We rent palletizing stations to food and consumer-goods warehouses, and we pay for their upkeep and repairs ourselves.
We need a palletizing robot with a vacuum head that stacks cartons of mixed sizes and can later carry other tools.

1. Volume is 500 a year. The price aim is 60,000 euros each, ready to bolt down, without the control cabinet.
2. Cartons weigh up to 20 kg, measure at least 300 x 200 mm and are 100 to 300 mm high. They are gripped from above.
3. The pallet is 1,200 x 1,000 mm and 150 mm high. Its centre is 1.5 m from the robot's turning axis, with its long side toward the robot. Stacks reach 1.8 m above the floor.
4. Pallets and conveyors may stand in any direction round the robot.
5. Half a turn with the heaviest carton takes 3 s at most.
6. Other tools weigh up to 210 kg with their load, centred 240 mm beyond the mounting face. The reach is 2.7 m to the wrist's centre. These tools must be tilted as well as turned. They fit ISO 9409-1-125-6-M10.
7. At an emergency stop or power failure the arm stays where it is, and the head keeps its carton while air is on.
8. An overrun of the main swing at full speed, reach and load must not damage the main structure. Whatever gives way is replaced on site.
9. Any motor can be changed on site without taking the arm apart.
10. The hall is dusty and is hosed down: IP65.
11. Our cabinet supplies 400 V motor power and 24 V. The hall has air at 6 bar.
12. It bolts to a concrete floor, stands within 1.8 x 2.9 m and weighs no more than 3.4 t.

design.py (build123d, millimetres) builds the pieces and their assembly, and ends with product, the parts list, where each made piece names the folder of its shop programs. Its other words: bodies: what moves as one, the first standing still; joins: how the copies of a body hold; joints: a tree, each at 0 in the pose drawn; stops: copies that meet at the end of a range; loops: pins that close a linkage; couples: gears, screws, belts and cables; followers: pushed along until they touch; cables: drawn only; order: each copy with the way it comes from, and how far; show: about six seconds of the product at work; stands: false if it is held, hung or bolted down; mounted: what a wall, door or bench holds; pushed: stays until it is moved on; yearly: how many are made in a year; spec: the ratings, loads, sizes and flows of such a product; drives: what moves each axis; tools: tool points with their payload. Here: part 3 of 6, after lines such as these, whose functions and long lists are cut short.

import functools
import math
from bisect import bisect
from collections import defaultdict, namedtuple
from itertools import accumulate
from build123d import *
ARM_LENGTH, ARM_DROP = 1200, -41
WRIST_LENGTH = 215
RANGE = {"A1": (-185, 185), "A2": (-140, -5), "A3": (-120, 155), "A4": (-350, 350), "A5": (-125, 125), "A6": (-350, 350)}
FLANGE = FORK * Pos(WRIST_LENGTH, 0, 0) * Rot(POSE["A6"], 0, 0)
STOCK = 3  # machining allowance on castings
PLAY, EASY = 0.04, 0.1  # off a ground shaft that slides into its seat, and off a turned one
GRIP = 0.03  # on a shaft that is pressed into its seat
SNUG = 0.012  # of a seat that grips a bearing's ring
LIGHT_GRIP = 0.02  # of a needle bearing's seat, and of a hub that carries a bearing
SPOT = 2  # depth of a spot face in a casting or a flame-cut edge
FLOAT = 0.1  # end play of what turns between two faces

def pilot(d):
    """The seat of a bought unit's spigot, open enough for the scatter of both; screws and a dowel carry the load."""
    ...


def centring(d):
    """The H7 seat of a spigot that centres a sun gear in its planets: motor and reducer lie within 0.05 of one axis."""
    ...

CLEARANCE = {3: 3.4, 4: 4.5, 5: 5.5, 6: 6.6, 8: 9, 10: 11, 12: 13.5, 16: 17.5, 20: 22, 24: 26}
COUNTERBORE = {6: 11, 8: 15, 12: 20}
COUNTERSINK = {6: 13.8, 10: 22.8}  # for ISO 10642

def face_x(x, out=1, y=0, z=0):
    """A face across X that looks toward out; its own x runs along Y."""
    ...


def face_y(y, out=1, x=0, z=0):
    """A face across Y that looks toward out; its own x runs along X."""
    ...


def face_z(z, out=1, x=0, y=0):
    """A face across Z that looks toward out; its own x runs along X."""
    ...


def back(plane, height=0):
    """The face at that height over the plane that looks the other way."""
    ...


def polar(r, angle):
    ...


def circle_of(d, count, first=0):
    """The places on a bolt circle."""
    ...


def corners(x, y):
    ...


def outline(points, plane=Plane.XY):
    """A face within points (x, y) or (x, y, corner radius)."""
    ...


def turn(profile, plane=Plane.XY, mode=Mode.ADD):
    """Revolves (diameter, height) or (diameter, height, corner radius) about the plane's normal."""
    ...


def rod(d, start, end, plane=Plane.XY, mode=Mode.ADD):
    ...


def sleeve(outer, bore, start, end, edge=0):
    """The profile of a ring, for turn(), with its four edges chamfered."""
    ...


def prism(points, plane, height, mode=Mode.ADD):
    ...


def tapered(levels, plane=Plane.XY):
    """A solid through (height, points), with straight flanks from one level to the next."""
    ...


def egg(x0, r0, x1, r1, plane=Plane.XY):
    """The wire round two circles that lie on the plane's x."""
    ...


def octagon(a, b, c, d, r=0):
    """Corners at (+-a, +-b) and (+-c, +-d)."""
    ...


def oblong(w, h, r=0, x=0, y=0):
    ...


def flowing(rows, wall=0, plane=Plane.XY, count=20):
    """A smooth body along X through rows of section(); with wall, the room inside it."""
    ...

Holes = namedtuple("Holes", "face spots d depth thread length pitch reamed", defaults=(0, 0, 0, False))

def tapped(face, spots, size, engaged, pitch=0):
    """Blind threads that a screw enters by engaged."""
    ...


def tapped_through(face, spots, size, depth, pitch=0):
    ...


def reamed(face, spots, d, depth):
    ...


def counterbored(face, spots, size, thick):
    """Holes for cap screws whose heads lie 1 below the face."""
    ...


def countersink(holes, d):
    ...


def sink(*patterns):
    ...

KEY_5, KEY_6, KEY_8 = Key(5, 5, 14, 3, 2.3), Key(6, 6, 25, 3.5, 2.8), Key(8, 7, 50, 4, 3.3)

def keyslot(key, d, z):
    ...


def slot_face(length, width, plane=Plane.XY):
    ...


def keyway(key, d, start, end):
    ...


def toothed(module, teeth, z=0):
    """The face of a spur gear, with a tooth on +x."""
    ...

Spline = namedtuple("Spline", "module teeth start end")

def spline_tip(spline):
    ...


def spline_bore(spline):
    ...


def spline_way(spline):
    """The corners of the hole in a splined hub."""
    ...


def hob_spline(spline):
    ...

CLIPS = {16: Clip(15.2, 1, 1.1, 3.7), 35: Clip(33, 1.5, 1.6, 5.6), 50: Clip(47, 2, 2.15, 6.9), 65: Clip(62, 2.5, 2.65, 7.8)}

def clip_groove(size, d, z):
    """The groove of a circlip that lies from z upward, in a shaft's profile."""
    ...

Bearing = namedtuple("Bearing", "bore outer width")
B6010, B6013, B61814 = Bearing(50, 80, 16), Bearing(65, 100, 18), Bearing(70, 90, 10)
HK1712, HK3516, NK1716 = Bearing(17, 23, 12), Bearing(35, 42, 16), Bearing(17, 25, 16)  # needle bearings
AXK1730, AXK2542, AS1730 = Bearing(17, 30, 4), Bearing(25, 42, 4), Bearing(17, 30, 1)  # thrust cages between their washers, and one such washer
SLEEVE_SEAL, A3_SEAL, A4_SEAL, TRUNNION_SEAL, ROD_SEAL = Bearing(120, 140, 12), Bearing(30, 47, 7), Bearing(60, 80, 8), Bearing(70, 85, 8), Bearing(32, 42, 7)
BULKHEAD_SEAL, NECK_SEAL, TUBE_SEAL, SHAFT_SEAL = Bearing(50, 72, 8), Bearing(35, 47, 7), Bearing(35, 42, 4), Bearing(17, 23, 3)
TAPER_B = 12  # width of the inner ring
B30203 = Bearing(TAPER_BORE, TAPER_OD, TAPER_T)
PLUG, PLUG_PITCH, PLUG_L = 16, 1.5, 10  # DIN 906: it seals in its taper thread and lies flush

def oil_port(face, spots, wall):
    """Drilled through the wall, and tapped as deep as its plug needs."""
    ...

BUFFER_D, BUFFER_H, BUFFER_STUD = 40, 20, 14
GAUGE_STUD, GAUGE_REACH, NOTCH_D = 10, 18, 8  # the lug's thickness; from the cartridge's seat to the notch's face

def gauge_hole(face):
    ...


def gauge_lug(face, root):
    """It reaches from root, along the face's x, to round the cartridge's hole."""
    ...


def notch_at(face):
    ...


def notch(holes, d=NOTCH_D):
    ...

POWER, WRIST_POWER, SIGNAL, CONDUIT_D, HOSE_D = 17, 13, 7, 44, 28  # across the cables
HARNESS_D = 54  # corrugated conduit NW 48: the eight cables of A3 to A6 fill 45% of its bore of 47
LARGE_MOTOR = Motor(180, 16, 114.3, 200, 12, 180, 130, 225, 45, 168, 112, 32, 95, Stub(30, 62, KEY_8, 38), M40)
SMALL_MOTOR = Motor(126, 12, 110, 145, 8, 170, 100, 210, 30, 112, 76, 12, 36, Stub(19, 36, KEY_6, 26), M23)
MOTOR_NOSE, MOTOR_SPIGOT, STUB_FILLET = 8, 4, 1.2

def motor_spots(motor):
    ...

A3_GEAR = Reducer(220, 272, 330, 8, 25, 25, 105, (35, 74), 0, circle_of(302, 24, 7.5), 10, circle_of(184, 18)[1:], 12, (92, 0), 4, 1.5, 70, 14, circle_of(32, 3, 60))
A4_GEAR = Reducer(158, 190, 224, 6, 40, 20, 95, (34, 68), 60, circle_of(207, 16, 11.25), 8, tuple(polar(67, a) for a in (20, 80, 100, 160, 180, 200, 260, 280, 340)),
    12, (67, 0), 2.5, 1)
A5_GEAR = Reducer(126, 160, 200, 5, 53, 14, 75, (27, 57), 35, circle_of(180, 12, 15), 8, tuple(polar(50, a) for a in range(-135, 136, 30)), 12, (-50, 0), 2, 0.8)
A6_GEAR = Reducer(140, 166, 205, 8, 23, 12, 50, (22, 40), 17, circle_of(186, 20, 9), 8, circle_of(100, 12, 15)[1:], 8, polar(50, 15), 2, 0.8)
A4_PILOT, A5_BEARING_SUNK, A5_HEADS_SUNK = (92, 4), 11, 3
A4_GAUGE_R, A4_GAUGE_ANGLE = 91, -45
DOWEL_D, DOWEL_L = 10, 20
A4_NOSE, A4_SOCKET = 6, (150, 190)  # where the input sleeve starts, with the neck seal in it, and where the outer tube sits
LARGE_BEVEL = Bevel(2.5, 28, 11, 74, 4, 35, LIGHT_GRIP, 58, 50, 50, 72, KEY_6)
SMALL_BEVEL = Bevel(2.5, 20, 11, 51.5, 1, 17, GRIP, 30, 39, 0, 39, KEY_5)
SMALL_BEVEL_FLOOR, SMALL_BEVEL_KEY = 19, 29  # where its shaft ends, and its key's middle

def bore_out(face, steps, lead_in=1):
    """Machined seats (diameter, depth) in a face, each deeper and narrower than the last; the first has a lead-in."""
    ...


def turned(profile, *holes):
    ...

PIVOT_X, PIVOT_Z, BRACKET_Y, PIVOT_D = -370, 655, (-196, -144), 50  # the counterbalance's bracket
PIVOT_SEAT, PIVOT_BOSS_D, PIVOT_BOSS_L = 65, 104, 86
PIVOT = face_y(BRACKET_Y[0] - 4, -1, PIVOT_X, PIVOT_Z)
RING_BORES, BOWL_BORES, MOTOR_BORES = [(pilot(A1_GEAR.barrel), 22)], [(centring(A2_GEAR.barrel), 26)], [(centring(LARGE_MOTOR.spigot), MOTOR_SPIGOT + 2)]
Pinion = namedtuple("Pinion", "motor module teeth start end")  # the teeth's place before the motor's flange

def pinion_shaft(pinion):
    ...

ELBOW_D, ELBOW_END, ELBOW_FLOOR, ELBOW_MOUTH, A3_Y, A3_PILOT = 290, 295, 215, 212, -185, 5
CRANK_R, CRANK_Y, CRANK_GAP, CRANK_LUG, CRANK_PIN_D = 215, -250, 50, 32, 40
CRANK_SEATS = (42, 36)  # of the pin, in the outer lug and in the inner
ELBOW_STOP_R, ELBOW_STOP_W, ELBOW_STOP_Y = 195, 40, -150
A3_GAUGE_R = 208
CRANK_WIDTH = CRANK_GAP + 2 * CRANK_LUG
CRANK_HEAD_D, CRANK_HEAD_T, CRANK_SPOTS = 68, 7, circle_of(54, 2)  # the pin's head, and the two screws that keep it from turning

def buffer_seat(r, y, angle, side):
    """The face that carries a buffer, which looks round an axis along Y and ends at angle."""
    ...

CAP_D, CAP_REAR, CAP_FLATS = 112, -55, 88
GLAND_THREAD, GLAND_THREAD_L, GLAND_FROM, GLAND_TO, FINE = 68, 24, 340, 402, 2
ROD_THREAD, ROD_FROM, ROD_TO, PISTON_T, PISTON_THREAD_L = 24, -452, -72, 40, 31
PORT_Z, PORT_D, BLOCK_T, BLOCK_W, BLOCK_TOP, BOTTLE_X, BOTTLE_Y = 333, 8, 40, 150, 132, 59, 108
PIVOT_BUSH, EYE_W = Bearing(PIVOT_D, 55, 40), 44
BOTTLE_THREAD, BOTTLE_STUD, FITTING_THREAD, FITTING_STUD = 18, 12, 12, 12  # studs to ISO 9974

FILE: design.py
def pin_profile(steps):
    """A pin through (diameter, from, to), chamfered at both ends; a fourth size is the fillet at that step's start."""
    (d0, z0, _), (d1, _, z1) = steps[0], steps[-1]
    middle = [corner for d, start, end, *root in steps for corner in ((d, start, *root), (d, end))]
    return [(0, z0), (d0 - 2, z0), (d0, z0 + 1), *middle[1:-1], (d1, z1 - 1), (d1 - 2, z1), (0, z1)]


def grooved(size, d, start, z, end, *root):
    """The steps of a journal with a circlip that lies from z upward."""
    return [(d, start, z, *root), (CLIPS[size].groove, z, z + CLIPS[size].slot), (d, z + CLIPS[size].slot, end)]


# Both pins are hardened and ground where the bushes rock on them. The pivot pin is chilled and shrunk into its boss, which grips it with 58 MPa;
# its 40 kN change that by 54 at the mouth, so that it never lifts. The crank pin is drawn into both lugs
PIVOT_SHRINK, PIVOT_COLLAR_D, PIVOT_FILLET, BUSH_SUNK = 0.07, 76, 2, 3
PIVOT_COLLAR = PIVOT.origin.Y - CRANK_Y - CAP_FLATS / 2 - 0.2
PIVOT_CLIP_Z = PIVOT_COLLAR + CAP_FLATS + 0.4
PIVOT_INNER_CLIP_Z = -PIVOT_BOSS_L - 1 - CLIPS[PIVOT_SEAT].slot  # 1 clear of the boss's cast face
PIVOT_PIN_STEPS = [*grooved(PIVOT_SEAT, PIVOT_SEAT + PIVOT_SHRINK, PIVOT_INNER_CLIP_Z - 6, PIVOT_INNER_CLIP_Z, 0), (PIVOT_COLLAR_D, 0, PIVOT_COLLAR),
    *grooved(PIVOT_D, PIVOT_D - PLAY, PIVOT_COLLAR, PIVOT_CLIP_Z, PIVOT_CLIP_Z + 8, PIVOT_FILLET)]
CRANK_PIN_STEPS = [(CRANK_HEAD_D, -CRANK_HEAD_T, 0), (CRANK_SEATS[0] + GRIP, 0, CRANK_LUG), (CRANK_PIN_D - PLAY, CRANK_LUG, CRANK_LUG + CRANK_GAP - 1),
    (CRANK_SEATS[1] + GRIP, CRANK_LUG + CRANK_GAP - 1, CRANK_WIDTH + 1)]
CRANK_PIN_HOLES = Holes(face_z(-CRANK_HEAD_T, -1), CRANK_SPOTS, CLEARANCE[6], CRANK_HEAD_T)


def make_pivot_pin():
    return turned(pin_profile(PIVOT_PIN_STEPS))


def make_crank_pin():
    return turned(pin_profile(CRANK_PIN_STEPS), CRANK_PIN_HOLES)


ROD_END_HOLE = tapped(face_z(ROD_TO, -1), [(0, 0)], ROD_THREAD, 35, FINE)


def make_rod_end():
    with BuildPart() as eye:
        rod(84, -EYE_W / 2 + 4, EYE_W / 2 - 4, face_x(0))
        rod(54, -CRANK_GAP / 2 + 1, CRANK_GAP / 2 - 1, face_x(0))
        turn([(0, ROD_TO), (EYE_W - 4, ROD_TO), (EYE_W, ROD_TO + 2), (EYE_W, -28), (0, -28)])
        rod(CRANK_PIN_D, -CRANK_GAP, CRANK_GAP, face_x(0), Mode.SUBTRACT)
        sink(ROD_END_HOLE)
    return eye.part

def make_accumulator():
    with BuildPart() as bottle:
        turn([(0, -BOTTLE_STUD), (BOTTLE_THREAD, -BOTTLE_STUD), (BOTTLE_THREAD, 0), (34, 0), (34, 20), (116, 28, 48), (116, 152, 52), (30, 160),
            (30, 174, 3), (0, 174)])
        rod(PORT_D, -BOTTLE_STUD, 40, mode=Mode.SUBTRACT)
    return bottle.part


def make_pressure_gauge():
    with BuildPart() as gauge:
        turn([(0, -FITTING_STUD), (FITTING_THREAD, -FITTING_STUD), (FITTING_THREAD, 0), (18, 0), (18, 10), (48, 10), (50, 32), (50, 36), (44, 36),
            (44, 34), (0, 34)])
    return gauge.part


def make_breather():
    with BuildPart() as breather:
        turn([(0, -8), (8, -8), (8, 0), (12, 0), (12, 4), (10, 4), (9, 8), (0, 8)])
    return breather.part


def make_bursting_plug():
    with BuildPart() as plug:
        turn([(6, -FITTING_STUD), (FITTING_THREAD, -FITTING_STUD), (FITTING_THREAD, 0), (19, 0), (19, 16, 2), (8, 16), (8, 6), (0, 6), (0, 5), (6, 5)])
    return plug.part


def make_filling_valve():
    with BuildPart() as valve:
        turn([(0, -FITTING_STUD), (FITTING_THREAD, -FITTING_STUD), (FITTING_THREAD, 0), (19, 0), (19, 7), (14, 7), (14, 12), (18, 12), (18, 26, 2), (0, 26)])
    return valve.part

# ---------------------------------------------------------------- arm

ARM_WALL, ARM_REAR, ARM_FRONT, ARM_FLANGE_T = 12, -235, 850, 28
# Along the arm: x, top, bottom, half width, fullness, how much wider it is at the top.
ARM_ROWS = [(-215, 88, -198, 114, 5, 0.22), (-110, 112, -199, 109, 4.8, 0.12), (0, 124, -196, 106, 4.4, 0.03), (150, 124, -186, 105, 3.8, 0),
    (300, 108, -174, 107, 3, 0), (480, 88, -163, 112, 2.3, 0), (680, 76, -156, 113, 2, 0), (ARM_FRONT, 71, -153, 112, 2, 0)]
FOREARM = face_x(0, 1, 0, ARM_DROP)
REAR_SEAT, FRONT_SEAT, BULKHEAD = back(FOREARM, ARM_REAR), FOREARM.offset(ARM_FRONT), back(FOREARM, -168)
BULKHEAD_T, BULKHEAD_BOSS, FRONT_BORE, FRONT_RIM = 22, (110, 42), 184, 40
A3_MOTOR_Y, A3_HUB_D, CUP_FLOOR, CUP_T = 120, 340, 55, 12
A3_AXIS, A3_PAD = face_y(0, -1), face_y(A3_MOTOR_Y)
A3_PAD_T, A3_PAD_POCKET = 16, octagon(34, 80, 80, 34)  # the motor's pad is cored out behind, but for the corners that hold its screws
A3_FACE = -A3_Y - A3_GEAR.flange_at - A3_GEAR.flange_t
A3_SEAT = A3_AXIS.offset(A3_FACE)
A3_BORES, CUP_BORES = [(centring(A3_GEAR.barrel), 57)], [(A3_SEAL.outer, A3_SEAL.width), (A3_SEAL.bore + 4, CUP_T)]
BULKHEAD_BORES = [(B6013.outer, B6013.width), (B6013.outer - 10, 30), (BULKHEAD_SEAL.outer, 30 + BULKHEAD_SEAL.width), (BULKHEAD_SEAL.bore + 4, BULKHEAD_BOSS[1])]
FRONT_BORES = [(FRONT_BORE, 8)]
RETAINER_D, RETAINER_T, RETAINER_SPOTS = 150, 4, circle_of(132, 3)
A3_BUFFER_Y, A3_BUFFERS = -158, ((-16, -1), (51, 1))
ARM_BUFFERS = [buffer_seat(ELBOW_STOP_R, A3_BUFFER_Y, *buffer) for buffer in A3_BUFFERS]
# Both buffers sit on the ends of one curved wall, which stands on the hub and the arm's side; its section: radius, out from the arm's middle.
ELBOW_WALL = [(140, 60), (160, 60), (219, 119, 30), (219, 182, 6), (A3_HUB_D / 2, 182, 6), (A3_HUB_D / 2, A3_FACE, 4), (140, A3_FACE)]
A3_GAUGE = face_y(ELBOW_STOP_Y + GAUGE_REACH, 1, 0, -A3_GAUGE_R)
A3_GAUGE_LUG = [(20, 58), (-3, 58), (-3, 32), (-GAUGE_STUD, 32), (-GAUGE_STUD, -12), (0, -12), (0, 16), (20, 16)]  # y and z from the cartridge's seat
CUP_PORT_Y = -67  # A3's oil goes in at the top of its cup and out at the bottom
CUP_PORTS = [face_z(153, 1, 0, CUP_PORT_Y), face_z(-197, -1, 0, CUP_PORT_Y)]
GEAR_PORTS = [face_y(side * 116, side, -186, -86) for side in (1, -1)]
VALVE_PAD, VALVE_SPOTS = face_y(112, 1, 315, ARM_DROP), [(0, 40), (0, -40)]
DECK_Z, DECK_Y, JUNCTION_SPOTS = 130, 20, corners(100, 48)  # the bosses of the junction box
EJECTOR_Z, EJECTOR_SPOTS = 118, [(250, 0), (430, 0)]
DECK_SPOTS = [(x, DECK_Y + y) for x, y in JUNCTION_SPOTS]
ARM_CLAMP_SEATS = [face_z(z, 1, x) for x, z in ((560, 88), (800, 77))]


def mirrored(half):
    return [*half, *((-x, *rest) for x, *rest in half[::-1])]


# The gear room at the rear, as its motor plate lies on it
GEAR_ROOM_RIM = mirrored([(142, -133, 45), (142, 9, 80), (80, 161, 35)])
GEAR_ROOM_MOUTH = mirrored([(104, -98, 40), (104, -10, 60), (52, 128, 30)])
MOTOR_PLATE_T, MOTOR_PLATE_SPOTS = 15, mirrored([(30, -118), (90, -118), (128, -20), (100, 70), (28, 147)])
WRIST_MODULE, WHEEL_TEETH, PINION_TEETH, WHEEL_FACE = 2, 56, 24, 16
WRIST_MOTORS = {"A4": (0, 80), "A5": (64, -48), "A6": (-64, -48)}
WHEEL_X = {"A4": -189, "A5": -209, "A6": -229 - FLOAT}
PLATE_DOWELS = mirrored([(125, -70)])  # they set the three pinions' distance from their wheels
DOWEL_SLOT = 12  # the second sits in a slot of the plate that points at the first
ARM_DOWEL_HOLES = reamed(REAR_SEAT, PLATE_DOWELS, DOWEL_D, DOWEL_L / 2)
ARM_HOLES = [
    tapped(A3_SEAT, A3_GEAR.case_spots, 10, 20),
    tapped(A3_PAD, motor_spots(LARGE_MOTOR), 12, 19),
    tapped(REAR_SEAT, MOTOR_PLATE_SPOTS, 8, 19),
    tapped_through(BULKHEAD, RETAINER_SPOTS, 6, BULKHEAD_T),
    tapped(FRONT_SEAT, A4_GEAR.case_spots, 8, 20),
    tapped_through(VALVE_PAD, VALVE_SPOTS, 8, 24),
    tapped_through(face_z(DECK_Z), DECK_SPOTS, 8, 36),
    tapped_through(face_z(EJECTOR_Z), EJECTOR_SPOTS, 8, 40),
    gauge_hole(A3_GAUGE),
    *(oil_port(face, [(0, 0)], abs(face.origin.Z) - A3_GEAR.barrel / 2 + STOCK) for face in CUP_PORTS),
    *(oil_port(face, [(0, 0)], 24) for face in GEAR_PORTS),
    *(tapped(face, [(0, 0)], 8, BUFFER_STUD) for face in ARM_BUFFERS),
    *(tapped_through(face, [(0, 0)], 10, 22) for face in ARM_CLAMP_SEATS),
]


def arm_loft(rows, wall=0):
    return flowing([(x, -top, -bottom, -half, half, *form) for x, top, bottom, half, *form in rows], wall, face_y(0))


def a3_hub():
    turn([(0, CUP_FLOOR - CUP_T), (A3_GEAR.barrel + 20, CUP_FLOOR - CUP_T, 18), (A3_GEAR.barrel + 26, 72, 20), (A3_HUB_D, 104, 12), (A3_HUB_D, A3_FACE),
        (0, A3_FACE)], A3_AXIS)
    for face in CUP_PORTS:
        rod(32, A3_GEAR.barrel / 2 - abs(face.origin.Z), 0, face)


def elbow_wall():
    (first, _), (final, _) = A3_BUFFERS
    start = Plane((0, 0, 0), (polar(1, first)[0], 0, polar(1, first)[1]), (polar(1, first - 90)[0], 0, polar(1, first - 90)[1]))
    with BuildPart() as wall:
        revolve(outline([(r, out * -start.y_dir.Y, *corner) for r, out, *corner in ELBOW_WALL], start), Axis((0, 0, 0), (0, -1, 0)), final - first)
        for face in ARM_BUFFERS:
            split(bisect_by=face, keep=Keep.BOTTOM)
    return wall.part


@functools.cache
def arm_body():
    wall = elbow_wall()
    with BuildPart() as body:
        add(arm_loft(ARM_ROWS))
        a3_hub()
        prism(GEAR_ROOM_RIM, REAR_SEAT.offset(-ARM_FLANGE_T), ARM_FLANGE_T)
        add(tapered([(-60, oblong(190, 190, 20)), (0, oblong(184, 184, 17))], A3_PAD))
        add(wall)
        prism(A3_GAUGE_LUG, face_x(-12, 1, A3_GAUGE.origin.Y, A3_GAUGE.origin.Z), 24)
        for face in GEAR_PORTS:
            turn([(0, -16), (40, -16), (32, 0), (0, 0)], face)
        add(tapered([(-20, oblong(48, 132, 22)), (0, oblong(36, 120, 16))], VALVE_PAD))
        for face in (*ARM_CLAMP_SEATS, *(face_z(DECK_Z, 1, *spot) for spot in DECK_SPOTS), *(face_z(EJECTOR_Z, 1, *spot) for spot in EJECTOR_SPOTS)):
            turn([(0, -34), (40, -34), (26, 0), (0, 0)], face)
    return body.part


@functools.cache
def arm_room():
    with BuildPart() as hub:
        a3_hub()
    with BuildPart() as room:
        add(arm_loft([(ARM_REAR + ARM_FLANGE_T, *ARM_ROWS[0][1:]), *ARM_ROWS[1:-1], (ARM_FRONT - FRONT_RIM, *ARM_ROWS[-1][1:])], ARM_WALL))
        add(hub.part, mode=Mode.SUBTRACT)
        turn([(0, 0), (RETAINER_D + 2, 0), (RETAINER_D + 4, -SPOT), (500, -SPOT), (500, -BULKHEAD_T), (BULKHEAD_BOSS[0], -BULKHEAD_T), (BULKHEAD_BOSS[0], -BULKHEAD_BOSS[1]),
            (0, -BULKHEAD_BOSS[1])], BULKHEAD, Mode.SUBTRACT)
        prism(oblong(176, 176, 14), back(A3_PAD), 30, Mode.SUBTRACT)
        prism(A3_PAD_POCKET, back(A3_PAD.offset(-A3_PAD_T)), 30)
        prism(GEAR_ROOM_MOUTH, REAR_SEAT.offset(-ARM_FLANGE_T - 6), ARM_FLANGE_T + 20)
        rod(BULKHEAD_BORES[-1][0] - 2 * STOCK, -BULKHEAD_BOSS[1] - 2, 2, BULKHEAD)
        rod(BULKHEAD_BORES[1][0] - 2 * STOCK, STOCK - BULKHEAD_BORES[1][1], 2, BULKHEAD)
        rod(FRONT_BORE - 2 * STOCK, -FRONT_RIM - 10, 14, FRONT_SEAT)
        rod(70, -40, 14, A3_PAD)
        rod(A3_GEAR.barrel - 2 * STOCK, CUP_FLOOR, A3_FACE + 14, A3_AXIS)
    return room.part


def make_arm():
    with BuildPart() as arm:
        add(arm_body())
        add(arm_room(), mode=Mode.SUBTRACT)
        bore_out(A3_SEAT, A3_BORES)
        bore_out(A3_AXIS.offset(CUP_FLOOR), CUP_BORES, 0.5)
        bore_out(A3_PAD, MOTOR_BORES)
        bore_out(BULKHEAD, BULKHEAD_BORES, 0.5)
        bore_out(FRONT_SEAT, FRONT_BORES)
        sink(*ARM_HOLES, ARM_DOWEL_HOLES)
    return arm.part


MOTOR_FACE = face_z(MOTOR_PLATE_T)
MOTOR_PLATE_HOLES = [*counterbored(MOTOR_FACE, MOTOR_PLATE_SPOTS, 8, MOTOR_PLATE_T),
    tapped_through(MOTOR_FACE, [(x + u, y + v) for x, y in WRIST_MOTORS.values() for u, v in motor_spots(SMALL_MOTOR)], 8, MOTOR_PLATE_T),
    reamed(MOTOR_FACE, PLATE_DOWELS, DOWEL_D, MOTOR_PLATE_T)]
MOTOR_PLATE_BORES = [(centring(SMALL_MOTOR.spigot), MOTOR_SPIGOT + 1), (70, MOTOR_PLATE_T)]


def make_motor_plate():
    with BuildPart() as plate:
        prism(GEAR_ROOM_RIM, Plane.XY, MOTOR_PLATE_T)
        for spot in WRIST_MOTORS.values():
            bore_out(face_z(MOTOR_PLATE_T, 1, *spot), MOTOR_PLATE_BORES, 0.5)
        sink(*MOTOR_PLATE_HOLES)
        extrude(slot_face(DOWEL_SLOT, DOWEL_D, face_z(0, 1, *PLATE_DOWELS[1])), MOTOR_PLATE_T, dir=(0, 0, 1), mode=Mode.SUBTRACT)
    return plate.part


def make_bearing_retainer():
    return turned(sleeve(RETAINER_D, B6013.outer - 10, 0, RETAINER_T), Holes(face_z(RETAINER_T), RETAINER_SPOTS, CLEARANCE[6], RETAINER_T))


# The wrist's three concentric shafts, along the forearm. The middle tube is held lengthwise at its front only, and floats in a needle bearing of the
# outer tube as the arm warms. The inner shaft runs between two thrust cages, in two needle bearings at each end of the middle tube; they lift its
# whirling speed to 2300 rpm, against 1860 in use. A lip seal behind each end's bearings keeps the oil out of the forearm
Tube = namedtuple("Tube", "d bore start end")
A4_OUTPUT_X = -240  # from the wrist's centre
OUTER_TUBE = Tube(50, 38, WHEEL_X["A4"], ARM_LENGTH + A4_OUTPUT_X - A4_SOCKET[0] - 2)
MIDDLE_TUBE = Tube(HK3516.bore, 22, WHEEL_X["A5"] + 0.5, ARM_LENGTH - SMALL_BEVEL.end - AXK1730.width - FLOAT / 2)
INNER_SHAFT = Tube(HK1712.bore, 0, ARM_REAR + 2, ARM_LENGTH - SMALL_BEVEL_FLOOR)
OUTER_KEYS, MIDDLE_KEY, INNER_KEY = (-153.5, OUTER_TUBE.end - 18), ARM_LENGTH - 57, ARM_LENGTH - SMALL_BEVEL_KEY  # their middles
OUTER_SEAT, MIDDLE_SEAT = (HK3516.outer - LIGHT_GRIP, HK3516.width + TUBE_SEAL.width), (HK1712.outer - LIGHT_GRIP, 115)  # across, deep
MIDDLE_SPLINE, INNER_SPLINE = Spline(0.8, 40, MIDDLE_TUBE.start, MIDDLE_TUBE.start + 9), Spline(0.8, 19, INNER_SHAFT.start, INNER_SHAFT.start + 16.5)
MIDDLE_NECK, INNER_NECK, MIDDLE_SHOULDER = 30, 13, WHEEL_X["A4"] - 2  # the hob runs out over each neck
# Both inner shafts are longer than the lathe. Each is turned in two parts: the tail's spigot goes into the other up to a shoulder, which sets the
# length and keeps the bead out of the bore, and the vee round it is welded full. The shaft is then hardened and ground as one
WELD_X, WELD_VEE, WELD_SPIGOT_L = 190, 2, 20
Splice = namedtuple("Splice", "spigot shoulder")
MIDDLE_SPLICE, INNER_SPLICE = Splice(26, 29), Splice(9, 12)
SHIM = Bearing(17, 24, 1)  # behind the A6 wheel it is picked from 0.3 to 1.8, to leave the inner shaft 0.1 of end play
MIDDLE_CLIP_X, INNER_CLIP_X = ARM_LENGTH - LARGE_BEVEL.end - CLIPS[35].slot, WHEEL_X["A6"] - SHIM.width - CLIPS[16].slot


def splice_spigot(tube, splice):
    d, end = splice.spigot - EASY, WELD_X + WELD_SPIGOT_L
    return [(tube.d, WELD_X - WELD_VEE), (splice.shoulder, WELD_X), (d, WELD_X), (d, end - 0.5), (d - 1, end), (tube.bore, end)]


def splice_socket(tube, splice):
    floor = WELD_X + WELD_SPIGOT_L + 1
    return [(tube.bore, floor), (splice.spigot, floor), (splice.spigot, WELD_X), (splice.shoulder, WELD_X), (tube.d, WELD_X + WELD_VEE)]


def end_seat(seat, bore, at, way):
    """A seat in a tube's end, from the bore out to its mouth; way: 1 if the tube lies above that end."""
    d, deep = seat
    return [(bore, at + way * deep), (d, at + way * deep), (d, at + way * 0.5), (d + 1, at)]


def outer_tube_profile():
    d, bore, start, end = OUTER_TUBE
    return [*end_seat(OUTER_SEAT, bore, start, 1), (d - 2, start), (d, start + 1), (d, end - 2), (d - 2, end), (bore + 2, end), (bore, end - 1)]


def middle_tube_profile():
    d, bore, _, end = MIDDLE_TUBE
    return [*splice_socket(MIDDLE_TUBE, MIDDLE_SPLICE), *clip_groove(35, d, MIDDLE_CLIP_X), (d, end - 1), (d - 2, end), *end_seat(MIDDLE_SEAT, bore, end, -1)[::-1]]


def middle_tail_profile():
    (d, bore, start, _), tip = MIDDLE_TUBE, spline_tip(MIDDLE_SPLINE)
    return [*end_seat(MIDDLE_SEAT, bore, start, 1), (tip - 1, start), (tip, start + 0.5), (tip, MIDDLE_SPLINE.end), (MIDDLE_NECK, MIDDLE_SPLINE.end),
        (MIDDLE_NECK, MIDDLE_SHOULDER), (tip, MIDDLE_SHOULDER), (d, MIDDLE_SHOULDER + 1), *splice_spigot(MIDDLE_TUBE, MIDDLE_SPLICE)]


def inner_shaft_profile():
    d, _, _, end = INNER_SHAFT
    return [*splice_socket(INNER_SHAFT, INNER_SPLICE), (d, end - 1), (d - 2, end), (0, end)]


def inner_tail_profile():
    (d, _, start, _), tip = INNER_SHAFT, spline_tip(INNER_SPLINE)
    return [(0, start), (15, start), (16, start + 0.5), *clip_groove(16, 16, INNER_CLIP_X)[:-1], (tip, INNER_CLIP_X + CLIPS[16].slot), (tip, INNER_SPLINE.end),
        (INNER_NECK, INNER_SPLINE.end), (INNER_NECK, MIDDLE_TUBE.start - 1), (d, MIDDLE_TUBE.start + 1), *splice_spigot(INNER_SHAFT, INNER_SPLICE)]


def keyed(profile, key, d, *places):
    with BuildPart() as shaft:
        turn(profile)
        for x in places:
            keyslot(key, d, x)
    return shaft.part


def splined(profile, spline):
    with BuildPart() as shaft:
        turn(profile)
        hob_spline(spline)
    return shaft.part


def make_outer_tube():
    return keyed(outer_tube_profile(), KEY_6, OUTER_TUBE.d, *OUTER_KEYS)


def make_middle_tube():
    return keyed(middle_tube_profile(), KEY_6, MIDDLE_TUBE.d, MIDDLE_KEY)


def make_middle_tail():
    return splined(middle_tail_profile(), MIDDLE_SPLINE)


def make_inner_shaft():
    return keyed(inner_shaft_profile(), KEY_5, INNER_SHAFT.d, INNER_KEY)


def make_inner_tail():
    return splined(inner_tail_profile(), INNER_SPLINE)


# A spur gear: teeth from z = 0 to face, the hub's outline above them, the bore from z = 0 upward, and its key or spline. The wheels of A5 and A6
# slide on by hand behind a shim and a circlip, so that the wrist comes off without a puller.
Spur = namedtuple("Spur", "teeth face hub bore key spline", defaults=(None, None))
A4_JOURNAL = BULKHEAD.origin.X - WHEEL_X["A4"]
A4_HUB_END, A4_BORE, A4_RELIEF, A4_HUB_D = 49, OUTER_TUBE.d - LIGHT_GRIP, OUTER_TUBE.d + 0.4, B6013.bore + SNUG  # the relief spares the needle bearing's seat
A4_WHEEL = Spur(WHEEL_TEETH, WHEEL_FACE, [(72, WHEEL_FACE), (72, A4_JOURNAL), (A4_HUB_D, A4_JOURNAL), *clip_groove(65, A4_HUB_D, A4_JOURNAL + B6013.width),
    (A4_HUB_D, A4_HUB_END - 1), (B6013.bore - 2, A4_HUB_END)], [(A4_RELIEF + 1, 0), (A4_RELIEF, 0.5), (A4_RELIEF, A4_JOURNAL), (A4_BORE, A4_JOURNAL + 0.5),
    (A4_BORE, A4_HUB_END - 0.5), (A4_BORE + 1, A4_HUB_END)], KEY_6)


def chamfered_bore(d, length):
    return [(d + 1, 0), (d, 0.5), (d, length - 0.5), (d + 1, length)]


def splined_wheel(hub, length, spline):
    return Spur(WHEEL_TEETH, WHEEL_FACE, [(hub, WHEEL_FACE), (hub, length)], chamfered_bore(spline_bore(spline), length), spline=spline)


A5_WHEEL = splined_wheel(43, MIDDLE_SHOULDER - WHEEL_X["A5"], MIDDLE_SPLINE)
A6_WHEEL = splined_wheel(AXK2542.bore, WHEEL_FACE + AXK2542.width - 0.3, INNER_SPLINE)


def spur_gear(spur):
    length = spur.bore[-1][1]
    with BuildPart() as gear:
        extrude(toothed(WRIST_MODULE, spur.teeth), spur.face)
        if spur.hub:
            turn([(0, spur.face), *spur.hub, (0, length)])
        turn([(0, 0), *spur.bore, (0, length)], mode=Mode.SUBTRACT)
        if spur.key:
            keyway(spur.key, round(min(d for d, _ in spur.bore)), 0, length)
        if spur.spline:
            prism(spline_way(spur.spline), Plane.XY, length, Mode.SUBTRACT)
    return gear.part


def make_a4_wheel():
    return spur_gear(A4_WHEEL)


def make_a5_wheel():
    return spur_gear(A5_WHEEL)


def make_a6_wheel():
    return spur_gear(A6_WHEEL)


WRIST_PINIONS = {axis: Pinion(SMALL_MOTOR, WRIST_MODULE, PINION_TEETH, ARM_REAR - MOTOR_PLATE_T - round(x) - WHEEL_FACE, ARM_REAR - MOTOR_PLATE_T - round(x) + 1)
    for axis, x in WHEEL_X.items()}


def make_a4_pinion():
    return pinion_shaft(WRIST_PINIONS["A4"])


def make_a5_pinion():
    return pinion_shaft(WRIST_PINIONS["A5"])


def make_a6_pinion():
    return pinion_shaft(WRIST_PINIONS["A6"])


ADAPTER_L, ADAPTER_SPIGOT, ADAPTER_FLOOR = ARM_LENGTH + A4_OUTPUT_X - A4_GEAR.flange_at - A4_GEAR.flange_t - ARM_FRONT, 6, 5
ADAPTER_PROFILE = [(A4_GEAR.bore + 4, -ADAPTER_SPIGOT), (FRONT_BORE - 2, -ADAPTER_SPIGOT), (FRONT_BORE - 2 * EASY, 1 - ADAPTER_SPIGOT), (FRONT_BORE - 2 * EASY, 0),
    (A4_GEAR.flange - 2, 0), (A4_GEAR.flange, 1), (A4_GEAR.flange, ADAPTER_L - 1), (A4_GEAR.flange - 2, ADAPTER_L), (A4_GEAR.barrel + 2, ADAPTER_L),
    (pilot(A4_GEAR.barrel), ADAPTER_L - 1), (pilot(A4_GEAR.barrel), ADAPTER_FLOOR), (A4_SEAL.outer + 1, ADAPTER_FLOOR), (A4_SEAL.outer, ADAPTER_FLOOR - 0.5),
    (A4_SEAL.outer, ADAPTER_FLOOR - A4_SEAL.width), (A4_GEAR.bore + 4, ADAPTER_FLOOR - A4_SEAL.width)]
ADAPTER_PORTS = [face_y(side * A4_GEAR.flange / 2, side, 0, ADAPTER_FLOOR + PLUG / 2 + 1) for side in (1, -1)]  # A4's oil, in at the top and out below
ADAPTER_HOLES = [Holes(face_z(ADAPTER_L), A4_GEAR.case_spots, CLEARANCE[8], ADAPTER_L),
    *(oil_port(face, [(0, 0)], (A4_GEAR.flange - A4_GEAR.barrel) / 2) for face in ADAPTER_PORTS)]


def make_wrist_adapter():
    return turned(ADAPTER_PROFILE, *ADAPTER_HOLES)


# The bought equipment on the arm.
JUNCTION_BOX, JUNCTION_LID, LUG_T = (220, 120, 80), 10, 6
BOX_REAR, BOX_FRONT, BOX_SIDE = (functools.partial(face, at / 2, out) for face, at, out in ((face_x, -JUNCTION_BOX[0], -1), (face_x, JUNCTION_BOX[0], 1), (face_y, JUNCTION_BOX[1], 1)))
# Each line has a gland of its own: the line's diameter, and the gland's seat.
GLANDS = {"harness": (HARNESS_D, face_z(JUNCTION_BOX[2], 1, -44, -10)), "supply": (CONDUIT_D, face_z(JUNCTION_BOX[2], 1, 44, -10)),
    "A3 motor": (POWER, BOX_SIDE(-20, 21)), "A3 resolver": (SIGNAL, BOX_SIDE(20, 55)), "A4 motor": (WRIST_POWER, BOX_SIDE(-68, 19)), "A4 resolver": (SIGNAL, BOX_SIDE(-56, 55)),
    "A5 motor": (WRIST_POWER, BOX_REAR(20, 18)), "A5 resolver": (SIGNAL, BOX_REAR(20, 56)), "A6 motor": (WRIST_POWER, BOX_REAR(-20, 18)), "A6 resolver": (SIGNAL, BOX_REAR(-20, 56)),
    "air": (12, BOX_SIDE(68, 19)), "valve": (8, BOX_SIDE(56, 55)), "switch": (4, BOX_FRONT(-24, 24))}
GLAND_H = 22
EJECTOR_D, EJECTOR_L, EJECTOR_AXIS = 56, 150, 34
VALVE = (70, 130, 36)


def make_junction_box():
    with BuildPart() as box:
        prism(oblong(*JUNCTION_BOX[:2], 8), Plane.XY, JUNCTION_BOX[2] - JUNCTION_LID)
        prism(oblong(JUNCTION_BOX[0] + 2, JUNCTION_BOX[1] + 2, 9), face_z(JUNCTION_BOX[2] - JUNCTION_LID), JUNCTION_LID)
        for d, face in GLANDS.values():
            turn([(0, 0), (d + 16, 0), (d + 16, 6), (d + 12, 6), (d + 12, GLAND_H, 4), (0, GLAND_H)], face)
        top = face_z(JUNCTION_BOX[2])
        sink(Holes(top, JUNCTION_SPOTS, CLEARANCE[8], JUNCTION_BOX[2]), Holes(top, JUNCTION_SPOTS, COUNTERBORE[8], JUNCTION_BOX[2] - LUG_T))
    return box.part


def make_ejector():
    (rear, _), (front, _) = EJECTOR_SPOTS
    half = EJECTOR_L / 2
    with BuildPart() as ejector:
        turn([(0, -half), (EJECTOR_D, -half, 8), (EJECTOR_D, half, 8), (34, half), (34, half + 5), (0, half + 5)], face_x((rear + front) / 2, z=EJECTOR_AXIS))
        prism(oblong(front - rear + 22, 30, 5, (rear + front) / 2), Plane.XY, LUG_T)
        prism(oblong(EJECTOR_L - 20, 24, 0, (rear + front) / 2), Plane.XY, EJECTOR_AXIS)
        sink(Holes(face_z(LUG_T), EJECTOR_SPOTS, CLEARANCE[8], LUG_T))
    return ejector.part


def make_valve_body():
    with BuildPart() as valve:
        prism(oblong(*VALVE[:2], 4), Plane.XY, VALVE[2])
        sink(Holes(face_z(VALVE[2]), VALVE_SPOTS, CLEARANCE[8], VALVE[2]))
    return valve.part


def make_valve_coil():
    with BuildPart() as coil:
        prism(oblong(36, 56, 4, VALVE[0] / 2 + 18, 30), face_z(4), VALVE[2])
    return coil.part

# ---------------------------------------------------------------- wrist body

WRIST_FLANGE_D, WRIST_FLANGE_T, WRIST_NECK_D = 160, 22, (110, 102)
WRIST_HUB_D, WRIST_HALF, WRIST_ROOM, WRIST_FLAT = 122, 55, 76, 58
WRIST_RIB_Y, WRIST_RIB_T, WRIST_RIB_L = 42, 12, 85
WRIST_REAR = A4_OUTPUT_X - A4_PILOT[1]
WRIST_SEAT, A5_SEAT, TRUNNION_SEAT = face_x(A4_OUTPUT_X, -1), face_y(-WRIST_HALF, -1), face_y(WRIST_HALF)
CARTRIDGE_D, TRUNNION_SPOTS = 52, circle_of(61, 8, 22.5)
NECK_BORES = [(B6010.outer, -WRIST_REAR - LARGE_BEVEL.shoulder)]
A5_BORES = [(B6010.outer, WRIST_HALF - LARGE_BEVEL.shoulder + 2 * FLOAT)]  # the bevel's thrust seats this bearing in the reducer; it never holds the carrier off
TRUNNION_BORES = [(CARTRIDGE_D, WRIST_HALF - 25)]
WRIST_PORT = face_x(WRIST_FLAT)
# The seats of A4's screws are cut into the flange's front by a disc cutter, whose arbor passes outside the rim
SCALLOP_D, SCALLOP_R, SCALLOP_DEEP, SCALLOP_WIDE = 63, 89, 1.5, 5
SCALLOPS = [tuple(Vector(spot).normalized() * SCALLOP_R)[:2] for spot in A4_GEAR.out_spots]
A4_GAUGE = back(Plane(WRIST_SEAT.location * Rot(0, 0, A4_GAUGE_ANGLE) * Pos(A4_GAUGE_R, 0)), A4_GEAR.front - GAUGE_REACH)
A5_GAUGE_X = -84
A5_NOTCH = notch_at(face_y(WRIST_NECK_D[1] / 2, 1, A5_GAUGE_X))
A5_PAD = (40, 30, 5)  # the buffers that the fork meets 1 degree past A5's range
A5_PAD_SEATS = [face_z(side * 48, side, -82) for side in (1, -1)]
# The spigot centres the wrist on A4's reducer; the dowel only clocks it, in a slot that points at the axis
A4_DOWEL_SEAT, A4_DOWEL_DEEP = Plane(WRIST_SEAT.location * Pos(*A4_GEAR.dowel)), DOWEL_L / 2 + 2
WRIST_HOLES = [
    Holes(WRIST_SEAT, A4_GEAR.out_spots, CLEARANCE[A4_GEAR.out_bolt], WRIST_FLANGE_T),
    tapped(A5_SEAT, A5_GEAR.out_spots, A5_GEAR.out_bolt, 18),
    reamed(A5_SEAT, [A5_GEAR.dowel], DOWEL_D, DOWEL_L / 2 + 1),
    tapped(TRUNNION_SEAT, TRUNNION_SPOTS, 5, 8),
    oil_port(WRIST_PORT, [(0, 0)], WRIST_FLAT - WRIST_ROOM / 2 + 2),
    gauge_hole(A4_GAUGE),
]


@functools.cache
def wrist_body():
    front, (thick, thin), spigot = A4_OUTPUT_X + WRIST_FLANGE_T + SCALLOP_DEEP, WRIST_NECK_D, A4_PILOT[0] - EASY
    with BuildPart() as body:
        turn([(0, WRIST_REAR), (spigot - 1, WRIST_REAR), (spigot, WRIST_REAR + 0.5), (spigot, A4_OUTPUT_X), (WRIST_FLANGE_D, A4_OUTPUT_X),
            (WRIST_FLANGE_D, front, 1), (thick, front, 2), (thin, front + 100, 200), (thin, 0), (0, 0)], face_x(0))
        for face in A5_PAD_SEATS:
            add(tapered([(0, oblong(A5_PAD[0] + 8, thin)), (5, oblong(A5_PAD[0] + 12, thin))], face), mode=Mode.SUBTRACT)
        rod(WRIST_HUB_D, -WRIST_HALF, WRIST_HALF, face_y(0))
        prism(oblong(2 * WRIST_HUB_D, WRIST_HUB_D), WRIST_PORT, 10, Mode.SUBTRACT)
        for y in (WRIST_RIB_Y, -WRIST_RIB_Y):
            prism([(front - 2, 62), (front + WRIST_RIB_L, 18), (front + WRIST_RIB_L, -18), (front - 2, -62)], face_y(y - WRIST_RIB_T / 2), WRIST_RIB_T)
        gauge_lug(A4_GAUGE, -16)
    return body.part


@functools.cache
def wrist_room():
    with BuildPart() as room:
        rod(WRIST_ROOM - 1, WRIST_REAR - 14, 0, face_x(0))
        turn([(0, -WRIST_HALF - 14), (WRIST_ROOM, -WRIST_HALF - 14), (WRIST_ROOM, WRIST_ROOM / 2 + 1, 5), (CARTRIDGE_D - 2 * STOCK, WRIST_ROOM / 2 + 1),
            (CARTRIDGE_D - 2 * STOCK, WRIST_HALF + 14), (0, WRIST_HALF + 14)], face_y(0))
    return room.part


def make_wrist_body():
    with BuildPart() as wrist:
        add(wrist_body())
        add(wrist_room(), mode=Mode.SUBTRACT)
        bore_out(face_x(WRIST_REAR, -1), NECK_BORES, 0.5)
        bore_out(A5_SEAT, A5_BORES, 0.5)
        bore_out(TRUNNION_SEAT, TRUNNION_BORES, 0.5)
        sink(Holes(WRIST_SEAT.offset(-WRIST_FLANGE_T), SCALLOPS, SCALLOP_D, SCALLOP_WIDE))
        extrude(slot_face(DOWEL_SLOT, DOWEL_D, back(A4_DOWEL_SEAT)), A4_DOWEL_DEEP, dir=-A4_DOWEL_SEAT.z_dir, mode=Mode.SUBTRACT)
        sink(*WRIST_HOLES)
        notch(A5_NOTCH)
    return wrist.part


SPACER = Tube(79, 73, 0, NECK_BORES[0][1] - B6010.width - FLOAT / 2)  # faced to length, so that it never holds the flange off


def make_bearing_spacer():
    return turned(sleeve(*SPACER, 0.5))


def make_a5_buffer():
    with BuildPart() as pad:
        prism(oblong(*A5_PAD[:2], 3), Plane.XY, A5_PAD[2])
    return pad.part


# ---------------------------------------------------------------- fork

# Along the fork: x, right side, left side, bottom, top, fullness, how much higher it is on the right.
FORK_ROWS = [(-10, -100, 108, -70, 70, 4, 0.24), (60, -104, 110, -86, 86, 3.8, 0.17), (110, -105, 110, -98, 98, 2.8, 0.05), (160, -104, 104, -104, 104, 2, 0)]
THROAT, THROAT_CORNER, DRUM_D, CHEEK_TOP, GEAR_FLOOR = 60, 42, 216, 116, 94
TRANSFER_TEETH, IDLER_TEETH, IDLER_END, IDLER_BOSS = 23, 31, 12, 34  # the idler's pin ends in the fork and in the cover
IDLER_X = WRIST_MODULE * (TRANSFER_TEETH + IDLER_TEETH) / 2
CHEEK, CHEEK_ROOM = (0, 72, 2 * IDLER_X, 50), (0, 47, 2 * IDLER_X, 33)
CHEEK_SPOTS = [(-58, 0), (2 * IDLER_X + 41.5, 0), *((x, side * y) for x, y in ((-12, 57), (60, 50), (118, 40)) for side in (1, -1))]
A6_OUTPUT_X, A6_ROOM_X = 195, 142
DRUM_SEAT, CHEEK_SEAT = A5_SEAT.offset(A5_GEAR.flange_at), face_y(CHEEK_TOP)
A6_SEAT = face_x(A6_OUTPUT_X - A6_GEAR.flange_at - A6_GEAR.flange_t)
DRUM_BORES, A6_BORES = [(pilot(A5_GEAR.barrel), -DRUM_SEAT.origin.Y - THROAT + 4)], [(pilot(A6_GEAR.barrel), A6_SEAT.origin.X - A6_ROOM_X - 2)]
TRUNNION_BEARING_Y, CARTRIDGE_COLLAR, CARTRIDGE_COLLAR_Y = THROAT + TRUNNION_SEAL.width, 58, 88

CHEEK_BORES = [(B61814.outer - SNUG, GEAR_FLOOR - SPOT - TRUNNION_BEARING_Y), (TRUNNION_SEAL.outer, GEAR_FLOOR - SPOT - THROAT)]
FRONT_CHEEK_BORES = [(CARTRIDGE_COLLAR + 1, GEAR_FLOOR - SPOT - CARTRIDGE_COLLAR_Y), (CARTRIDGE_D, GEAR_FLOOR - SPOT - 25)]
CHEEK_FLOOR, FRONT_CHEEK_FLOOR, IDLER_FLOOR = face_y(GEAR_FLOOR - SPOT), face_y(GEAR_FLOOR - SPOT, 1, 2 * IDLER_X), face_y(GEAR_FLOOR, 1, IDLER_X)
IDLER_HOLE = reamed(IDLER_FLOOR, [(0, 0)], IDLER_END, GEAR_FLOOR - THROAT + 1)
NOSE_PORTS, NOSE_PORT_SPOTS = face_x(124, -1), [(0, 50), (0, -50)]
A5_GAUGE = A5_NOTCH.face.offset(GAUGE_REACH)
FLANGE_D, A6_GAUGE_X = 195, 201
HOLDER_SEAT, HOLDER_PAD, HOLDER_SPOTS = face_y(GAUGE_STUD - GAUGE_REACH - FLANGE_D / 2, -1, 137), (38, 22), [(10, 0), (-10, 0)]  # holds A6's cartridge
FORK_HOLES = [
    tapped_through(DRUM_SEAT, [spot for spot in A5_GEAR.case_spots if spot[0] < 0], 8, -DRUM_SEAT.origin.Y - THROAT),
    tapped(DRUM_SEAT, [spot for spot in A5_GEAR.case_spots if spot[0] > 0], 8, 17),
    tapped(CHEEK_SEAT, CHEEK_SPOTS, 6, 11),
    IDLER_HOLE,
    tapped(A6_SEAT, A6_GEAR.case_spots, 8, 13),
    oil_port(NOSE_PORTS, NOSE_PORT_SPOTS, A6_ROOM_X - NOSE_PORTS.origin.X),
    gauge_hole(A5_GAUGE),
    tapped(HOLDER_SEAT, HOLDER_SPOTS, 6, 10),
]


@functools.cache
def fork_throat():
    """The room in which the wrist's neck swings."""
    with BuildPart() as throat:
        for side in (1, -1):
            x, z = polar(1, side * (180 - RANGE["A5"][1]))
            prism(oblong(2 * THROAT, 300, THROAT_CORNER, 0, side * (150 - WRIST_NECK_D[1] / 2 - 3)), Plane((0, 0, 0), (0, 1, 0), (x, 0, z)).offset(-200), 450)
        rod(WRIST_HUB_D + 8, -THROAT, THROAT, face_y(0))
        for spot in NOSE_PORT_SPOTS:
            rod(26, 0, 45, Plane(NOSE_PORTS.location * Pos(*spot)))
    return throat.part


@functools.cache
def fork_body():
    with BuildPart() as body:
        add(flowing(FORK_ROWS, count=10))
        turn([(0, THROAT), (DRUM_D, THROAT, 5), (DRUM_D, -DRUM_SEAT.origin.Y - 5), (DRUM_D - 10, -DRUM_SEAT.origin.Y), (0, -DRUM_SEAT.origin.Y)], face_y(0, -1))
        extrude(Face(egg(*CHEEK, face_y(THROAT))), CHEEK_TOP - THROAT, dir=(0, 1, 0))
        prism(oblong(*HOLDER_PAD, 3), back(HOLDER_SEAT), 10)
        add(fork_throat(), mode=Mode.SUBTRACT)
        gauge_lug(A5_GAUGE, 18)
    return body.part


@functools.cache
def fork_room():
    with BuildPart() as nose:
        prism([(80, 0, 12), (A6_ROOM_X + 2, 91), (A6_ROOM_X + 2, -91)], face_y(-46), 82)
        prism([(94, 0, 12), (A6_ROOM_X + 2, 70), (A6_ROOM_X + 2, -70)], face_y(-72), 30)
        rod(A6_GEAR.barrel - 4 * STOCK, 0, A6_ROOM_X + 1, face_x(0), Mode.INTERSECT)
        for spot in NOSE_PORT_SPOTS:
            rod(38, -30, 50, Plane(NOSE_PORTS.location * Pos(*spot)), Mode.SUBTRACT)
    with BuildPart() as room:
        add(nose.part)
        rod(A6_GEAR.barrel - 2 * STOCK, A6_ROOM_X, A6_SEAT.origin.X + 14, face_x(0))
        rod(CARTRIDGE_D + 4, 10, 36, face_y(0, 1, 2 * IDLER_X))
        rod(CARTRIDGE_D - 2 * STOCK, 30, GEAR_FLOOR + 1, face_y(0, 1, 2 * IDLER_X))
        extrude(Face(egg(*CHEEK_ROOM, CHEEK_FLOOR)), CHEEK_TOP - GEAR_FLOOR + 16, dir=(0, 1, 0))
        rod(IDLER_BOSS, -SPOT, 0, IDLER_FLOOR, Mode.SUBTRACT)
        rod(A5_GEAR.barrel - 2 * STOCK, THROAT - 11, 14 - DRUM_SEAT.origin.Y, face_y(0, -1))
    return room.part


def make_fork():
    with BuildPart() as fork:
        add(fork_body())
        add(fork_room(), mode=Mode.SUBTRACT)
        bore_out(DRUM_SEAT, DRUM_BORES)
        bore_out(A6_SEAT, A6_BORES)
        rod(CHEEK_BORES[0][0] + 1, 0, SPOT, CHEEK_FLOOR, Mode.SUBTRACT)
        bore_out(CHEEK_FLOOR, CHEEK_BORES, 0.5)
        bore_out(FRONT_CHEEK_FLOOR, FRONT_CHEEK_BORES, 0.5)
        sink(*FORK_HOLES)
    return fork.part


HOLDER_GAUGE = face_z(GAUGE_STUD, 1, A6_GAUGE_X - HOLDER_SEAT.origin.X)
HOLDER_HOLES = [Holes(face_z(GAUGE_STUD), HOLDER_SPOTS, CLEARANCE[6], GAUGE_STUD), gauge_hole(HOLDER_GAUGE)]


def make_gauge_holder():
    (long, wide), end = HOLDER_PAD, HOLDER_GAUGE.origin.X + HOLDER_PAD[1] / 2
    with BuildPart() as holder:
        prism([(-long / 2, -wide / 2, 3), (end, -wide / 2, 10), (end, wide / 2, 10), (-long / 2, wide / 2, 3)], Plane.XY, GAUGE_STUD)
        sink(*HOLDER_HOLES)
        countersink(HOLDER_HOLES[0], COUNTERSINK[6])
    return holder.part


A5_COVER_T, A5_COVER_H, A5_DOME = 14, 43, 158
A5_COVER_PROFILE = [(A5_GEAR.barrel + 1, 0), (A5_GEAR.flange, 0), (A5_GEAR.flange, A5_COVER_T, 2), (A5_DOME, A5_COVER_T, 2), (A5_DOME - 14, A5_COVER_H, 18),
    (0, A5_COVER_H), (0, A5_COVER_H - 12), (120, A5_COVER_H - 12, 6), (134, 8.5), (pilot(A5_GEAR.barrel), 8.5), (pilot(A5_GEAR.barrel), 0.5)]
A5_COVER_HOLES = [Holes(face_z(A5_COVER_T), A5_GEAR.case_spots, CLEARANCE[8], A5_COVER_T), oil_port(face_z(A5_COVER_H), [(0, 0)], 12)]


def make_a5_cover():
    return turned(A5_COVER_PROFILE, *A5_COVER_HOLES)


GEAR_COVER_T, GEAR_COVER_EDGE, GEAR_COVER_PORTS = 12, 3, [(0, 0), (IDLER_X + 24, 0)]
GEAR_COVER_HOLES = [*counterbored(face_z(GEAR_COVER_T), CHEEK_SPOTS, 6, GEAR_COVER_T), oil_port(face_z(GEAR_COVER_T), GEAR_COVER_PORTS, GEAR_COVER_T)]
GEAR_COVER_PIN_HOLE = reamed(face_z(0, -1), [(IDLER_X, 0)], IDLER_END, 5.5)


def make_gear_cover():
    with BuildPart() as cover:
        extrude(Face(egg(*CHEEK)), GEAR_COVER_T, dir=(0, 0, 1))
        fillet(cover.edges().group_by(Axis.Z)[-1], GEAR_COVER_EDGE)
        sink(*GEAR_COVER_HOLES, GEAR_COVER_PIN_HOLE)
    return cover.part


# Two cartridges carry A6's drive out to the cheek's spur gears and in again; z runs from the bevels' apex. The rear one's sleeve is screwed to the
# wrist body and is the trunnion of the fork's left cheek. In each, two taper roller bearings stand back to back, and the bevel is pressed home on a
# shim, both inner rings and a distance tube, which is faced to leave them no play. They bear 4 kN at A6's peak, against a static rating of 18.6
CARTRIDGE_FROM, CARTRIDGE_SEAT, CARTRIDGE_BORE, CARTRIDGE_BEARINGS = 37, B30203.outer - SNUG, 34, (SMALL_BEVEL.end + SHIM.width, GEAR_FLOOR)
CARTRIDGE_SHOULDERS = (CARTRIDGE_BEARINGS[0] + B30203.width, CARTRIDGE_BEARINGS[1] - B30203.width)
DISTANCE_TUBE = Tube(23, B30203.bore + EASY, CARTRIDGE_BEARINGS[0] + TAPER_B, CARTRIDGE_BEARINGS[1] - TAPER_B)
TRUNNION_D, TRUNNION_COLLAR, TRUNNION_TOP, TRUNNION_NECK = B61814.bore + SNUG, 75, 82, 50


def cartridge_profile(spigot, *outside):
    inner, outer = CARTRIDGE_SHOULDERS
    return [(B30203.outer + 1, CARTRIDGE_FROM), (CARTRIDGE_D - 2, CARTRIDGE_FROM), (spigot, CARTRIDGE_FROM + 1), (spigot, outside[0][1]), *outside,
        (B30203.outer + 1, GEAR_FLOOR), (CARTRIDGE_SEAT, GEAR_FLOOR - 0.5), (CARTRIDGE_SEAT, outer), (CARTRIDGE_BORE, outer), (CARTRIDGE_BORE, inner),
        (CARTRIDGE_SEAT, inner), (CARTRIDGE_SEAT, CARTRIDGE_FROM + 0.5)]


CARTRIDGE_PROFILE = cartridge_profile(CARTRIDGE_D - 2 * PLAY, (CARTRIDGE_COLLAR, CARTRIDGE_COLLAR_Y), (CARTRIDGE_COLLAR, GEAR_FLOOR - 0.5), (CARTRIDGE_COLLAR - 1, GEAR_FLOOR))
TRUNNION_PROFILE = cartridge_profile(CARTRIDGE_D - PLAY, (B61814.bore - 2, WRIST_HALF), (TRUNNION_D, WRIST_HALF + 1.5), (TRUNNION_D, TRUNNION_BEARING_Y + B61814.width),
    (TRUNNION_COLLAR, TRUNNION_BEARING_Y + B61814.width), (TRUNNION_COLLAR, TRUNNION_TOP), (TRUNNION_NECK, TRUNNION_TOP), (TRUNNION_NECK, GEAR_FLOOR - 0.5),
    (TRUNNION_NECK - 1, GEAR_FLOOR))
TRUNNION_HOLES = Holes(face_z(TRUNNION_TOP), TRUNNION_SPOTS, CLEARANCE[5], TRUNNION_TOP - WRIST_HALF)
TRANSFER_FROM, TRANSFER_TOP = GEAR_FLOOR + AS1730.width, CHEEK_TOP - AS1730.width  # the teeth, which are cut on the shaft
TRANSFER_D = B30203.bore + SNUG
TRANSFER_STEM = [(0, SMALL_BEVEL_FLOOR), (B30203.bore - 2, SMALL_BEVEL_FLOOR), (TRANSFER_D, SMALL_BEVEL_FLOOR + 1), (TRANSFER_D, GEAR_FLOOR), (DISTANCE_TUBE.d, GEAR_FLOOR),
    (DISTANCE_TUBE.d, TRANSFER_FROM)]
IDLER_FACE = TRANSFER_TOP - TRANSFER_FROM - 2 * FLOAT
IDLER_GEAR = Spur(IDLER_TEETH, IDLER_FACE, [], chamfered_bore(NK1716.outer - LIGHT_GRIP, IDLER_FACE))
IDLER_PIN_STEPS = [(IDLER_END + GRIP, THROAT + 2, GEAR_FLOOR), (NK1716.bore, GEAR_FLOOR, CHEEK_TOP - FLOAT), (IDLER_END - PLAY, CHEEK_TOP - FLOAT, CHEEK_TOP + 5)]


def make_cartridge_sleeve():
    return turned(CARTRIDGE_PROFILE)


def make_trunnion():
    return turned(TRUNNION_PROFILE, TRUNNION_HOLES)


def make_distance_tube():
    return turned(sleeve(*DISTANCE_TUBE))


def make_transfer_shaft():
    with BuildPart() as shaft:
        extrude(toothed(WRIST_MODULE, TRANSFER_TEETH, TRANSFER_FROM), TRANSFER_TOP - TRANSFER_FROM)
        turn([*TRANSFER_STEM, (0, TRANSFER_FROM)])
        keyslot(KEY_5, B30203.bore, SMALL_BEVEL_KEY)
    return shaft.part


def make_idler_gear():
    return spur_gear(IDLER_GEAR)


def make_idler_pin():
    return turned(pin_profile(IDLER_PIN_STEPS))


# The mounting flange to ISO 9409-1-125-6-M10; its face lies on z = 0.
FLANGE_GAP = 2  # between its skirt and the reducer's case and seal
FLANGE_T, FLANGE_SKIRT, FLANGE_PILOT, FLANGE_PILOT_L = WRIST_LENGTH - A6_OUTPUT_X, A6_GEAR.front - FLANGE_GAP, 80, 8
FLANGE_FRONT, FLANGE_FRONT_L = 160, 8  # the standard's outside, turned down as far as the zeroing notch allows
TOOL_SPOTS, TOOL_PIN = circle_of(125, 6), (0, 62.5)
FLANGE_PROFILE = [(0, -FLANGE_T), (pilot(A6_GEAR.carrier), -FLANGE_T), (pilot(A6_GEAR.carrier), 0.5 - FLANGE_T - FLANGE_SKIRT),
    (A6_GEAR.carrier + 1, -FLANGE_T - FLANGE_SKIRT), (FLANGE_D - 2, -FLANGE_T - FLANGE_SKIRT), (FLANGE_D, 1 - FLANGE_T - FLANGE_SKIRT), (FLANGE_D, -FLANGE_FRONT_L - 1),
    (FLANGE_D - 2, -FLANGE_FRONT_L), (FLANGE_FRONT, -FLANGE_FRONT_L), (FLANGE_FRONT, -1), (FLANGE_FRONT - 2, 0), (FLANGE_PILOT + 1, 0), (FLANGE_PILOT, -0.5), (FLANGE_PILOT, -FLANGE_PILOT_L), (0, -FLANGE_PILOT_L)]
A6_SPOTS, A6_DOWEL = [(x, -y) for x, y in A6_GEAR.out_spots], (A6_GEAR.dowel[0], -A6_GEAR.dowel[1])
FLANGE_HOLES = [*counterbored(Plane.XY, A6_SPOTS, 8, FLANGE_T), reamed(Plane.XY, [A6_DOWEL, TOOL_PIN], DOWEL_D, FLANGE_T),
    tapped_through(Plane.XY, TOOL_SPOTS, 10, FLANGE_T)]
A6_NOTCH = notch_at(face_x(-FLANGE_D / 2, -1, 0, A6_GAUGE_X - WRIST_LENGTH))


def make_mounting_flange():
    with BuildPart() as flange:
        turn(FLANGE_PROFILE)
        sink(*FLANGE_HOLES)
        notch(A6_NOTCH)
    return flange.part


# ---------------------------------------------------------------- vacuum head
# z runs from the flange to the carton, y to the front. 18 cells at 0.6 bar below the air hold 1150 N. A carton of 20 kg, its middle 150 below the
# pad, peels off in a swing of 2.1 g; A1 at full speed and reach gives 1.3. With a carton, the cell's program keeps to 0.8 g, where the cells hold twice
# what peeling and sliding ask.

TOOL = FLANGE * face_x(0).location
DISC_D, DISC_T, STEM_D, STEM_END = 200, 10, 40, 300
STEM_WALL = 10  # of steel: a swing of 1.2 g with a carton bends its weld by 28 MPa each way
DISC_PROFILE = [(STEM_D + 0.2, -6), (FLANGE_PILOT - 1, -6), (FLANGE_PILOT - EASY, -5.5), (FLANGE_PILOT - EASY, 0), (DISC_D - 1, 0), (DISC_D, 0.5),
    (DISC_D, DISC_T - 0.5), (DISC_D - 1, DISC_T), (STEM_D + 0.2, DISC_T)]
DISC_HOLES = [Holes(face_z(DISC_T), TOOL_SPOTS, CLEARANCE[10], DISC_T), reamed(face_z(DISC_T), [TOOL_PIN], DOWEL_D, DISC_T)]
STEM = Tube(STEM_D, STEM_D - 2 * STEM_WALL, -6, STEM_END - 6)  # it ends short of its foot's face, to leave room for the bead
